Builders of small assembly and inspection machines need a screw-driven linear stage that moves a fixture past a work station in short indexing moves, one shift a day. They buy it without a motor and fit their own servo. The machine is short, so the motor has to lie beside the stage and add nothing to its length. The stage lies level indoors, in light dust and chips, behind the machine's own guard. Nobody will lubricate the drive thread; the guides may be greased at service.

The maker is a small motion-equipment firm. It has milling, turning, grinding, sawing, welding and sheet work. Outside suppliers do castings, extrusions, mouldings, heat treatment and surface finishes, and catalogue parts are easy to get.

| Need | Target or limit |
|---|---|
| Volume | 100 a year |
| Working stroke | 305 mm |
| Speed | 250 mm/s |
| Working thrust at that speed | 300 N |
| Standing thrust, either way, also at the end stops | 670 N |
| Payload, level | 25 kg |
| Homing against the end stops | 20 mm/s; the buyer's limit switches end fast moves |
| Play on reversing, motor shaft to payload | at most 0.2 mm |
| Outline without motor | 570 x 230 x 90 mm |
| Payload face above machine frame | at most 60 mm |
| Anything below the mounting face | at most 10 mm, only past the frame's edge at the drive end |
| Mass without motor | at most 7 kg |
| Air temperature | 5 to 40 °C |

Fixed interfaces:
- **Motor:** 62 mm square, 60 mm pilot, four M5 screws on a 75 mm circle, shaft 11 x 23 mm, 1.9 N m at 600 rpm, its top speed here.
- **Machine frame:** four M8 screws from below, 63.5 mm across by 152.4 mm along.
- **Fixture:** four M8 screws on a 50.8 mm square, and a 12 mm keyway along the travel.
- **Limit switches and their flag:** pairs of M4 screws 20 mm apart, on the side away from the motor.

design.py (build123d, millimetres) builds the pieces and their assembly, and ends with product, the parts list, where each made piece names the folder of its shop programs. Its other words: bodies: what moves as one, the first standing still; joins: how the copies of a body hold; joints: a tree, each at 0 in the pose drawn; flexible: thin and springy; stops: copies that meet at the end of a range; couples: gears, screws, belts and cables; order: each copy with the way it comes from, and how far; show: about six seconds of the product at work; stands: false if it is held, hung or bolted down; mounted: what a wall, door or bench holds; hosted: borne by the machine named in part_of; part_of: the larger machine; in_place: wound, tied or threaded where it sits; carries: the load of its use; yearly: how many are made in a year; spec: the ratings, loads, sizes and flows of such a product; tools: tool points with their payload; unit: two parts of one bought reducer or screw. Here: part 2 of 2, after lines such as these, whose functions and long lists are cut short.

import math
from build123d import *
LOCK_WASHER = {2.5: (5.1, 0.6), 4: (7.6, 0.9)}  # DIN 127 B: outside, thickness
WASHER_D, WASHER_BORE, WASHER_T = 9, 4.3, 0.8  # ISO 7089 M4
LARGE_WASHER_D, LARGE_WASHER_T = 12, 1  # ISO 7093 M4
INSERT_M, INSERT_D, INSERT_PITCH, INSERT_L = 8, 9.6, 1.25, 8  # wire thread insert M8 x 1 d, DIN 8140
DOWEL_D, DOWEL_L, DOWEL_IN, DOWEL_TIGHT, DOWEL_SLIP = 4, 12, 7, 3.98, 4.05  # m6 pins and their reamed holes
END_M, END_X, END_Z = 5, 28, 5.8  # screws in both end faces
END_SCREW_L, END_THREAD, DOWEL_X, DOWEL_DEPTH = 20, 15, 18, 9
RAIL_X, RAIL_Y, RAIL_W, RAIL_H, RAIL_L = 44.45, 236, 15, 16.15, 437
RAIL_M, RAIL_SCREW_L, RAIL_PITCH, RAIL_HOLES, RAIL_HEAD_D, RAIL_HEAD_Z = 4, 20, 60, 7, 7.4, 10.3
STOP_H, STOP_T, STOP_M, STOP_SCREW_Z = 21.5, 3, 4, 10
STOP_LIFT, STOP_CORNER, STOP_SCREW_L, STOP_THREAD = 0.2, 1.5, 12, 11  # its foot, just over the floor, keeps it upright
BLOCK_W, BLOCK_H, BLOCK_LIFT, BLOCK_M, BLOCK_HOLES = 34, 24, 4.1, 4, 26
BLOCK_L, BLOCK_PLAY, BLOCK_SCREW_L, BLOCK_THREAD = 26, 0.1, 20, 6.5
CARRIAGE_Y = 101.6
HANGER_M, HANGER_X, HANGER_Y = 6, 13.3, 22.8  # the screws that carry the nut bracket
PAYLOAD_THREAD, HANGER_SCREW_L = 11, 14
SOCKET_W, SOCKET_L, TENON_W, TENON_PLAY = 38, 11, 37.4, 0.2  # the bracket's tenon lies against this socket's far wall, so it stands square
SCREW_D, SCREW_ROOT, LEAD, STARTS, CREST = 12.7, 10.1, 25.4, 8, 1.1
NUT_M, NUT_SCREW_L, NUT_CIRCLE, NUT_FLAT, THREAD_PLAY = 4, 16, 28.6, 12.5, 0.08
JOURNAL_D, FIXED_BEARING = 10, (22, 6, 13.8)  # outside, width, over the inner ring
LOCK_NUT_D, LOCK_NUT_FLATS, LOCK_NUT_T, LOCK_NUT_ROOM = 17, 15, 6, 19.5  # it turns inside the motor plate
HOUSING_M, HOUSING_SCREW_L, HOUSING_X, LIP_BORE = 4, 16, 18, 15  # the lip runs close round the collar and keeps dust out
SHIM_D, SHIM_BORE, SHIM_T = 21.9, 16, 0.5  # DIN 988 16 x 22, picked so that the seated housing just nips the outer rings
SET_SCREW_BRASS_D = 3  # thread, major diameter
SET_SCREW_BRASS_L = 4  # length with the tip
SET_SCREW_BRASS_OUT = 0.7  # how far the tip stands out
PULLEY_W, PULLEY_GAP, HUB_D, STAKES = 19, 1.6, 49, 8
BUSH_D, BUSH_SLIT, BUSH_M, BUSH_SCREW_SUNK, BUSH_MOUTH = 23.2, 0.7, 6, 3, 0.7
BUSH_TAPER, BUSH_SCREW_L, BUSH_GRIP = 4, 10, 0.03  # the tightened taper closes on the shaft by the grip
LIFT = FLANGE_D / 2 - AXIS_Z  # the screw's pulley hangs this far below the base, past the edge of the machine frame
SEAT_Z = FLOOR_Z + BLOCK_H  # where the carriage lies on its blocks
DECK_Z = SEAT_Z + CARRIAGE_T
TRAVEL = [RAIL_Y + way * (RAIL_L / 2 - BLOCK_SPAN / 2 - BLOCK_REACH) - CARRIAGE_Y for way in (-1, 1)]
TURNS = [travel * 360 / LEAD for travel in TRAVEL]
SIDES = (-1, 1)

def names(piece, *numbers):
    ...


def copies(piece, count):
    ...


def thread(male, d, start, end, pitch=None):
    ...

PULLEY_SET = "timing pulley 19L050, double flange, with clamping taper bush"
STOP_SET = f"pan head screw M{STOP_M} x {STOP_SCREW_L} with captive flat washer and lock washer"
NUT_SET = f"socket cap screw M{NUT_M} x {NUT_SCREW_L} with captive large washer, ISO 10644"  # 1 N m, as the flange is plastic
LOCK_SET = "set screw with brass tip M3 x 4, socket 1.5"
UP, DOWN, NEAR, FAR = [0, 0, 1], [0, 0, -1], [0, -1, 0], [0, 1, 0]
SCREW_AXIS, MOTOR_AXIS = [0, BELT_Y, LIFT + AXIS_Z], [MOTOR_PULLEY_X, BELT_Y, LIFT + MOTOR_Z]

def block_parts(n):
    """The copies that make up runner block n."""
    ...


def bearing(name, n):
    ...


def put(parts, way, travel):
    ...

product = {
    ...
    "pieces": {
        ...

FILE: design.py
        "Circlip": {"bought": "shaft circlip DIN 471 6 x 0.7, groove 5.7 x 0.8", "material": "spring steel", "finish": "blackened spring steel", "grams": 0.1, "flexible": True},
        "Shim": {"bought": f"shim ring {SHIM_BORE} x {FIXED_BEARING[0]} x {SHIM_T}, steel, DIN 988", "material": "steel", "finish": "steel", "grams": 0.7},
        "Lock nut": {"bought": f"bearing lock nut M10x1, {LOCK_NUT_FLATS} across flats, {LOCK_NUT_T} high", "material": "steel C45", "finish": "blackened steel", "grams": 6,
                     "threads": [thread(False, JOURNAL_D, (0, 0, 0), (0, 0, LOCK_NUT_T)), thread(False, SET_SCREW_BRASS_D, (0, JOURNAL_D / 2, LOCK_NUT_T / 2), (0, LOCK_NUT_D / 2, LOCK_NUT_T / 2))]},
        "Pulley": {"bought": PULLEY_SET, "material": "steel", "finish": "nickel", "grams": 300,
                   "threads": [thread(False, BUSH_M, (BUSH_D / 2, 0, PULLEY_W), (BUSH_D / 2, 0, 0))]},
        "Screw bush": {"bought": PULLEY_SET, "material": "steel", "finish": "nickel", "grams": 45},
        "Motor bush": {"bought": PULLEY_SET, "material": "steel", "finish": "nickel", "grams": 38},
        "Bush screw": {"bought": PULLEY_SET, "material": "steel 45H", "finish": "blackened steel", "grams": 2, "threads": [thread(True, BUSH_M, (0, 0, 0), (0, 0, -BUSH_SCREW_L))]},
        "Belt": {"bought": "timing belt 150L050, 12.7 wide, endless, 381 long, 40 teeth", "material": "rubber", "finish": "black rubber", "grams": 16, "flexible": True},
        "Cable tie": {"bought": "cable tie 3.6 x 140, nylon, 180 N", "material": "pa66", "finish": "natural white nylon", "grams": 0.7, "flexible": True},
        "Thread insert": {"bought": f"wire thread insert M{INSERT_M} x {INSERT_L}, DIN 8140", "material": "stainless steel 304", "finish": "stainless steel", "grams": 1.2,
                          "threads": [thread(True, INSERT_D, (0, 0, 0), (0, 0, -INSERT_L), INSERT_PITCH), thread(False, INSERT_M, (0, 0, 0), (0, 0, -INSERT_L), INSERT_PITCH)]},
        "Label": {"bought": "self-adhesive polyester label 14 x 42", "material": "PET", "finish": "white plastic", "grams": 0.1},
        "Dowel": {"bought": f"ISO2338 {DOWEL_D}x{DOWEL_L}"},
        "Rail screw": {"bought": f"ISO4762 M{RAIL_M}x{RAIL_SCREW_L}", "finish": "blackened steel"},
        "Block screw": {"bought": f"ISO4762 M{BLOCK_M}x{BLOCK_SCREW_L}", "finish": "blackened steel"},
        "Bracket screw": {"bought": f"ISO4762 M{HANGER_M}x{HANGER_SCREW_L}", "finish": "blackened steel"},
        "Housing screw": {"bought": f"ISO4762 M{HOUSING_M}x{HOUSING_SCREW_L}", "finish": "blackened steel"},
        "End screw": {"bought": f"ISO4762 M{END_M}x{END_SCREW_L}", "finish": "zinc steel"},
        "Stop screw": {"bought": STOP_SET, "material": "steel", "finish": "zinc steel", "grams": 2.2, "threads": [thread(True, STOP_M, (0, 0, -WASHER_T - LOCK_WASHER[STOP_M][1]), (0, 0, -STOP_SCREW_L))]},
        "Stop washer": {"bought": STOP_SET, "material": "steel", "finish": "zinc steel", "grams": 0.3},
        "Stop lock washer": {"bought": STOP_SET, "material": "spring steel", "finish": "zinc steel", "grams": 0.2},
        "Nut screw": {"bought": NUT_SET, "material": "steel", "finish": "blackened steel", "grams": 2.3, "threads": [thread(True, NUT_M, (0, 0, -LARGE_WASHER_T), (0, 0, -NUT_SCREW_L))]},
        "Nut washer": {"bought": NUT_SET, "material": "steel", "finish": "blackened steel", "grams": 0.8},
        "Lock screw": {"bought": LOCK_SET, "material": "steel, 45H", "finish": "blackened steel", "grams": 0.12,
                       "threads": [thread(True, SET_SCREW_BRASS_D, (0, 0, SET_SCREW_BRASS_OUT), (0, 0, SET_SCREW_BRASS_L))]},
        "Lock screw tip": {"bought": LOCK_SET, "material": "brass", "finish": "brass", "grams": 0.02},
    },
    "bodies": {
        "frame": ["Base-1"],
        "carriage": ["Carriage-1", *names("Thread insert", 5, 6, 7, 8), *copies("Block screw", 8), *copies("Bracket screw", 2), "Nut bracket-1", "Lead nut-1", "Nut band-1",
                     *copies("Nut screw", 2), *copies("Nut washer", 2), *[part for n in (1, 2, 3, 4) for part in block_parts(n)]],
        "screw": ["Lead screw-1", *copies("Fixed bearing inner ring", 2), "Collar-1", "Lock nut-1", "Lock screw-1", "Lock screw tip-1", "Floating bearing inner ring-1",
                  "Circlip-1", "Pulley-1", "Screw bush-1", "Bush screw-1"],
        "motor pulley": ["Pulley-2", "Motor bush-1", "Bush screw-2"],
    },
    "joins": [
        *[[dowel_copy, "Base-1", "press"] for dowel_copy in copies("Dowel", 4)],
        ["Label-1", "Base-1", "glue"],
        ["Collar-1", "Lead screw-1", "press"],
        ["Circlip-1", "Lead screw-1", "snap"],
        ["Floating bearing inner ring-1", "Lead screw-1", "press"],
        ["Screw bush-1", "Lead screw-1", "clamp"],  # closed by its taper and an axial screw, not by a screw across the slit
        ["Cable tie-1", "Motor plate-1", "tie"],
    ],
    # The stage is sold without motor, switches, cables or belt guard. The motor pulley turns on the shaft of the buyer's motor.
    # The screw runs backward under load, so an upright stage needs a motor with a brake.
    "joints": [
        {"name": "motor", "type": "hinge", "on": "frame", "moves": "motor pulley", "at": MOTOR_AXIS, "axis": NEAR, "range": TURNS, "hosted": True},
        {"name": "screw", "type": "hinge", "on": "frame", "moves": "screw", "at": SCREW_AXIS, "axis": NEAR},
        {"name": "travel", "type": "slide", "on": "frame", "moves": "carriage", "at": [0, CARRIAGE_Y, LIFT + SEAT_Z], "axis": FAR, "range": TRAVEL},
    ],
    "couples": [
        {"follows": "screw", "drive": "motor", "between": ["Pulley-1", "Pulley-2"], "belt": "Belt-1"},
        {"follows": "travel", "drive": "screw", "ratio": LEAD / 360, "starts": STARTS, "between": ["Lead nut-1", "Lead screw-1"], "unit": True},
    ],
    "stops": [
        {"joint": "travel", "at": TRAVEL[0], "between": ["Wiper-1", "Rail stop-1"]},
        {"joint": "travel", "at": TRAVEL[1], "between": ["Wiper-8", "Rail stop-3"]},
    ],
    "order": [
        {"put": ["Base-1"]},
        put(copies("Thread insert", 4), UP, 15),
        put(names("Dowel", 1, 2), NEAR, 15),
        put(names("Dowel", 3, 4), FAR, 15),
        put("Label-1", UP, 10),
        # Each rail is pushed out against its ledge and held there while its screws are tightened, from the middle outward
        *[{"put": [f"Rail-{n}"], "path": [[-3 * side, 0, 0], [0, 0, 25]]} for n, side in enumerate(SIDES, 1)],
        put(copies("Rail screw", 2 * RAIL_HOLES), UP, 35),
        put(copies("Cover strip", 2), FAR, RAIL_L + 10),
        *[put(block_parts(n), NEAR, 180) for n in (4, 3, 1, 2)],  # set to their span by a gauge; their wipers keep them there
        put(names("Rail stop", 1, 2), NEAR, 25),
        put(names("Rail stop", 3, 4), FAR, 25),
        *[put([f"Stop screw-{n}", f"Stop lock washer-{n}", f"Stop washer-{n}"], way, 25) for n, way in enumerate((NEAR, NEAR, FAR, FAR), 1)],
        {"group": "fixed end", "steps": [
            {"put": ["Bearing housing-1"]},
            put("Shim-1", NEAR, 20),
            put(bearing("Fixed", 2), NEAR, 20),
            put(bearing("Fixed", 1), NEAR, 20),
        ]},
        {"group": "spindle", "steps": [
            {"put": ["Lead screw-1", "Lead nut-1", "Nut band-1"]},
            put("Collar-1", NEAR, 55),
            put(bearing("Floating", 1), FAR, 15),
            put("Circlip-1", FAR, 10),
            put("@fixed end", NEAR, 50),
            put("Lock nut-1", NEAR, 35),  # 3 N m, which clamps the inner rings with 1.5 kN
            put(["Lock screw-1", "Lock screw tip-1"], UP, 10),
            put("Motor plate-1", NEAR, 45),
            put(copies("Housing screw", 2), NEAR, 25),
        ]},
        {"put": ["@spindle"], "path": [[0, -10, 0], [0, 0, 50]]},
        put(names("End screw", 1, 2), NEAR, 30),
        put("End block-1", FAR, 20),
        put(names("End screw", 3, 4), FAR, 30),
        {"group": "table", "steps": [
            {"put": ["Carriage-1"]},
            put(names("Thread insert", 5, 6, 7, 8), UP, 15),
            # The tenon is pushed against the socket's far wall and held there while its screws are tightened to 8 N m; their grip takes the thrust
            {"put": ["Nut bracket-1"], "path": [[0, -TENON_PLAY / 2, 0], [0, 0, -20]]},
            put(copies("Bracket screw", 2), UP, 25),
        ]},
        put("@table", UP, 40),
        put(names("Block screw", 1, 2, 7, 8), UP, 30),  # the left blocks, against the keel
        put(names("Block screw", 3, 4, 5, 6), UP, 30),  # the right ones, after a run along the rails
        # The screw now lies in its bearings and the carriage on its rails, so the nut is fastened where the screw holds it
        *[put([f"Nut screw-{n}", f"Nut washer-{n}"], FAR, 50) for n in (1, 2)],
        {"group": "belt drive", "steps": [
            {"put": ["Pulley-1", "Screw bush-1", "Bush screw-1"]},
            put(["Pulley-2", "Motor bush-1", "Bush screw-2"], NEAR, 25),
            {"put": ["Belt-1"], "in_place": "wound"},  # endless: it is looped over both loose pulleys
        ]},
        put("@belt drive", NEAR, 30),
        {"put": ["Cable tie-1"], "in_place": "tied"},
    ],
    "show": [
        {"move": {"motor": 11 * 360}, "seconds": 2.6},
        {"move": {"motor": 5.5 * 360}, "seconds": 1.7},
        {"move": {"motor": 0}, "seconds": 1.7},
    ],
    "tools": [{"on": "Carriage-1", "at": [0, CARRIAGE_Y, LIFT + DECK_Z], "payload_kg": 25}],
    "carries": [{"on": ["Carriage-1"], "newtons": 250}],
    "stands": False,
    "mounted": ["Base-1"],
    "part_of": "positioning machine, whose servo motor carries the motor pulley",
    "spec": {
        "grams": 6000,
        "work": [{"drive": "motor", "by": "motor", "out": "travel", "travel": 305, "newtons": 300, "rated": 1900}],
        "loads": [
            {"on": "Carriage-1", "newtons": 670, "way": FAR},  # the nut's rating
            {"on": "Carriage-1", "newtons": 670, "way": NEAR},
            {"on": "Pulley-1", "newtons": 160, "way": [1, 0, 0], "at": SCREW_AXIS},  # both runs of the belt, at its tightest
        ],
    },
}
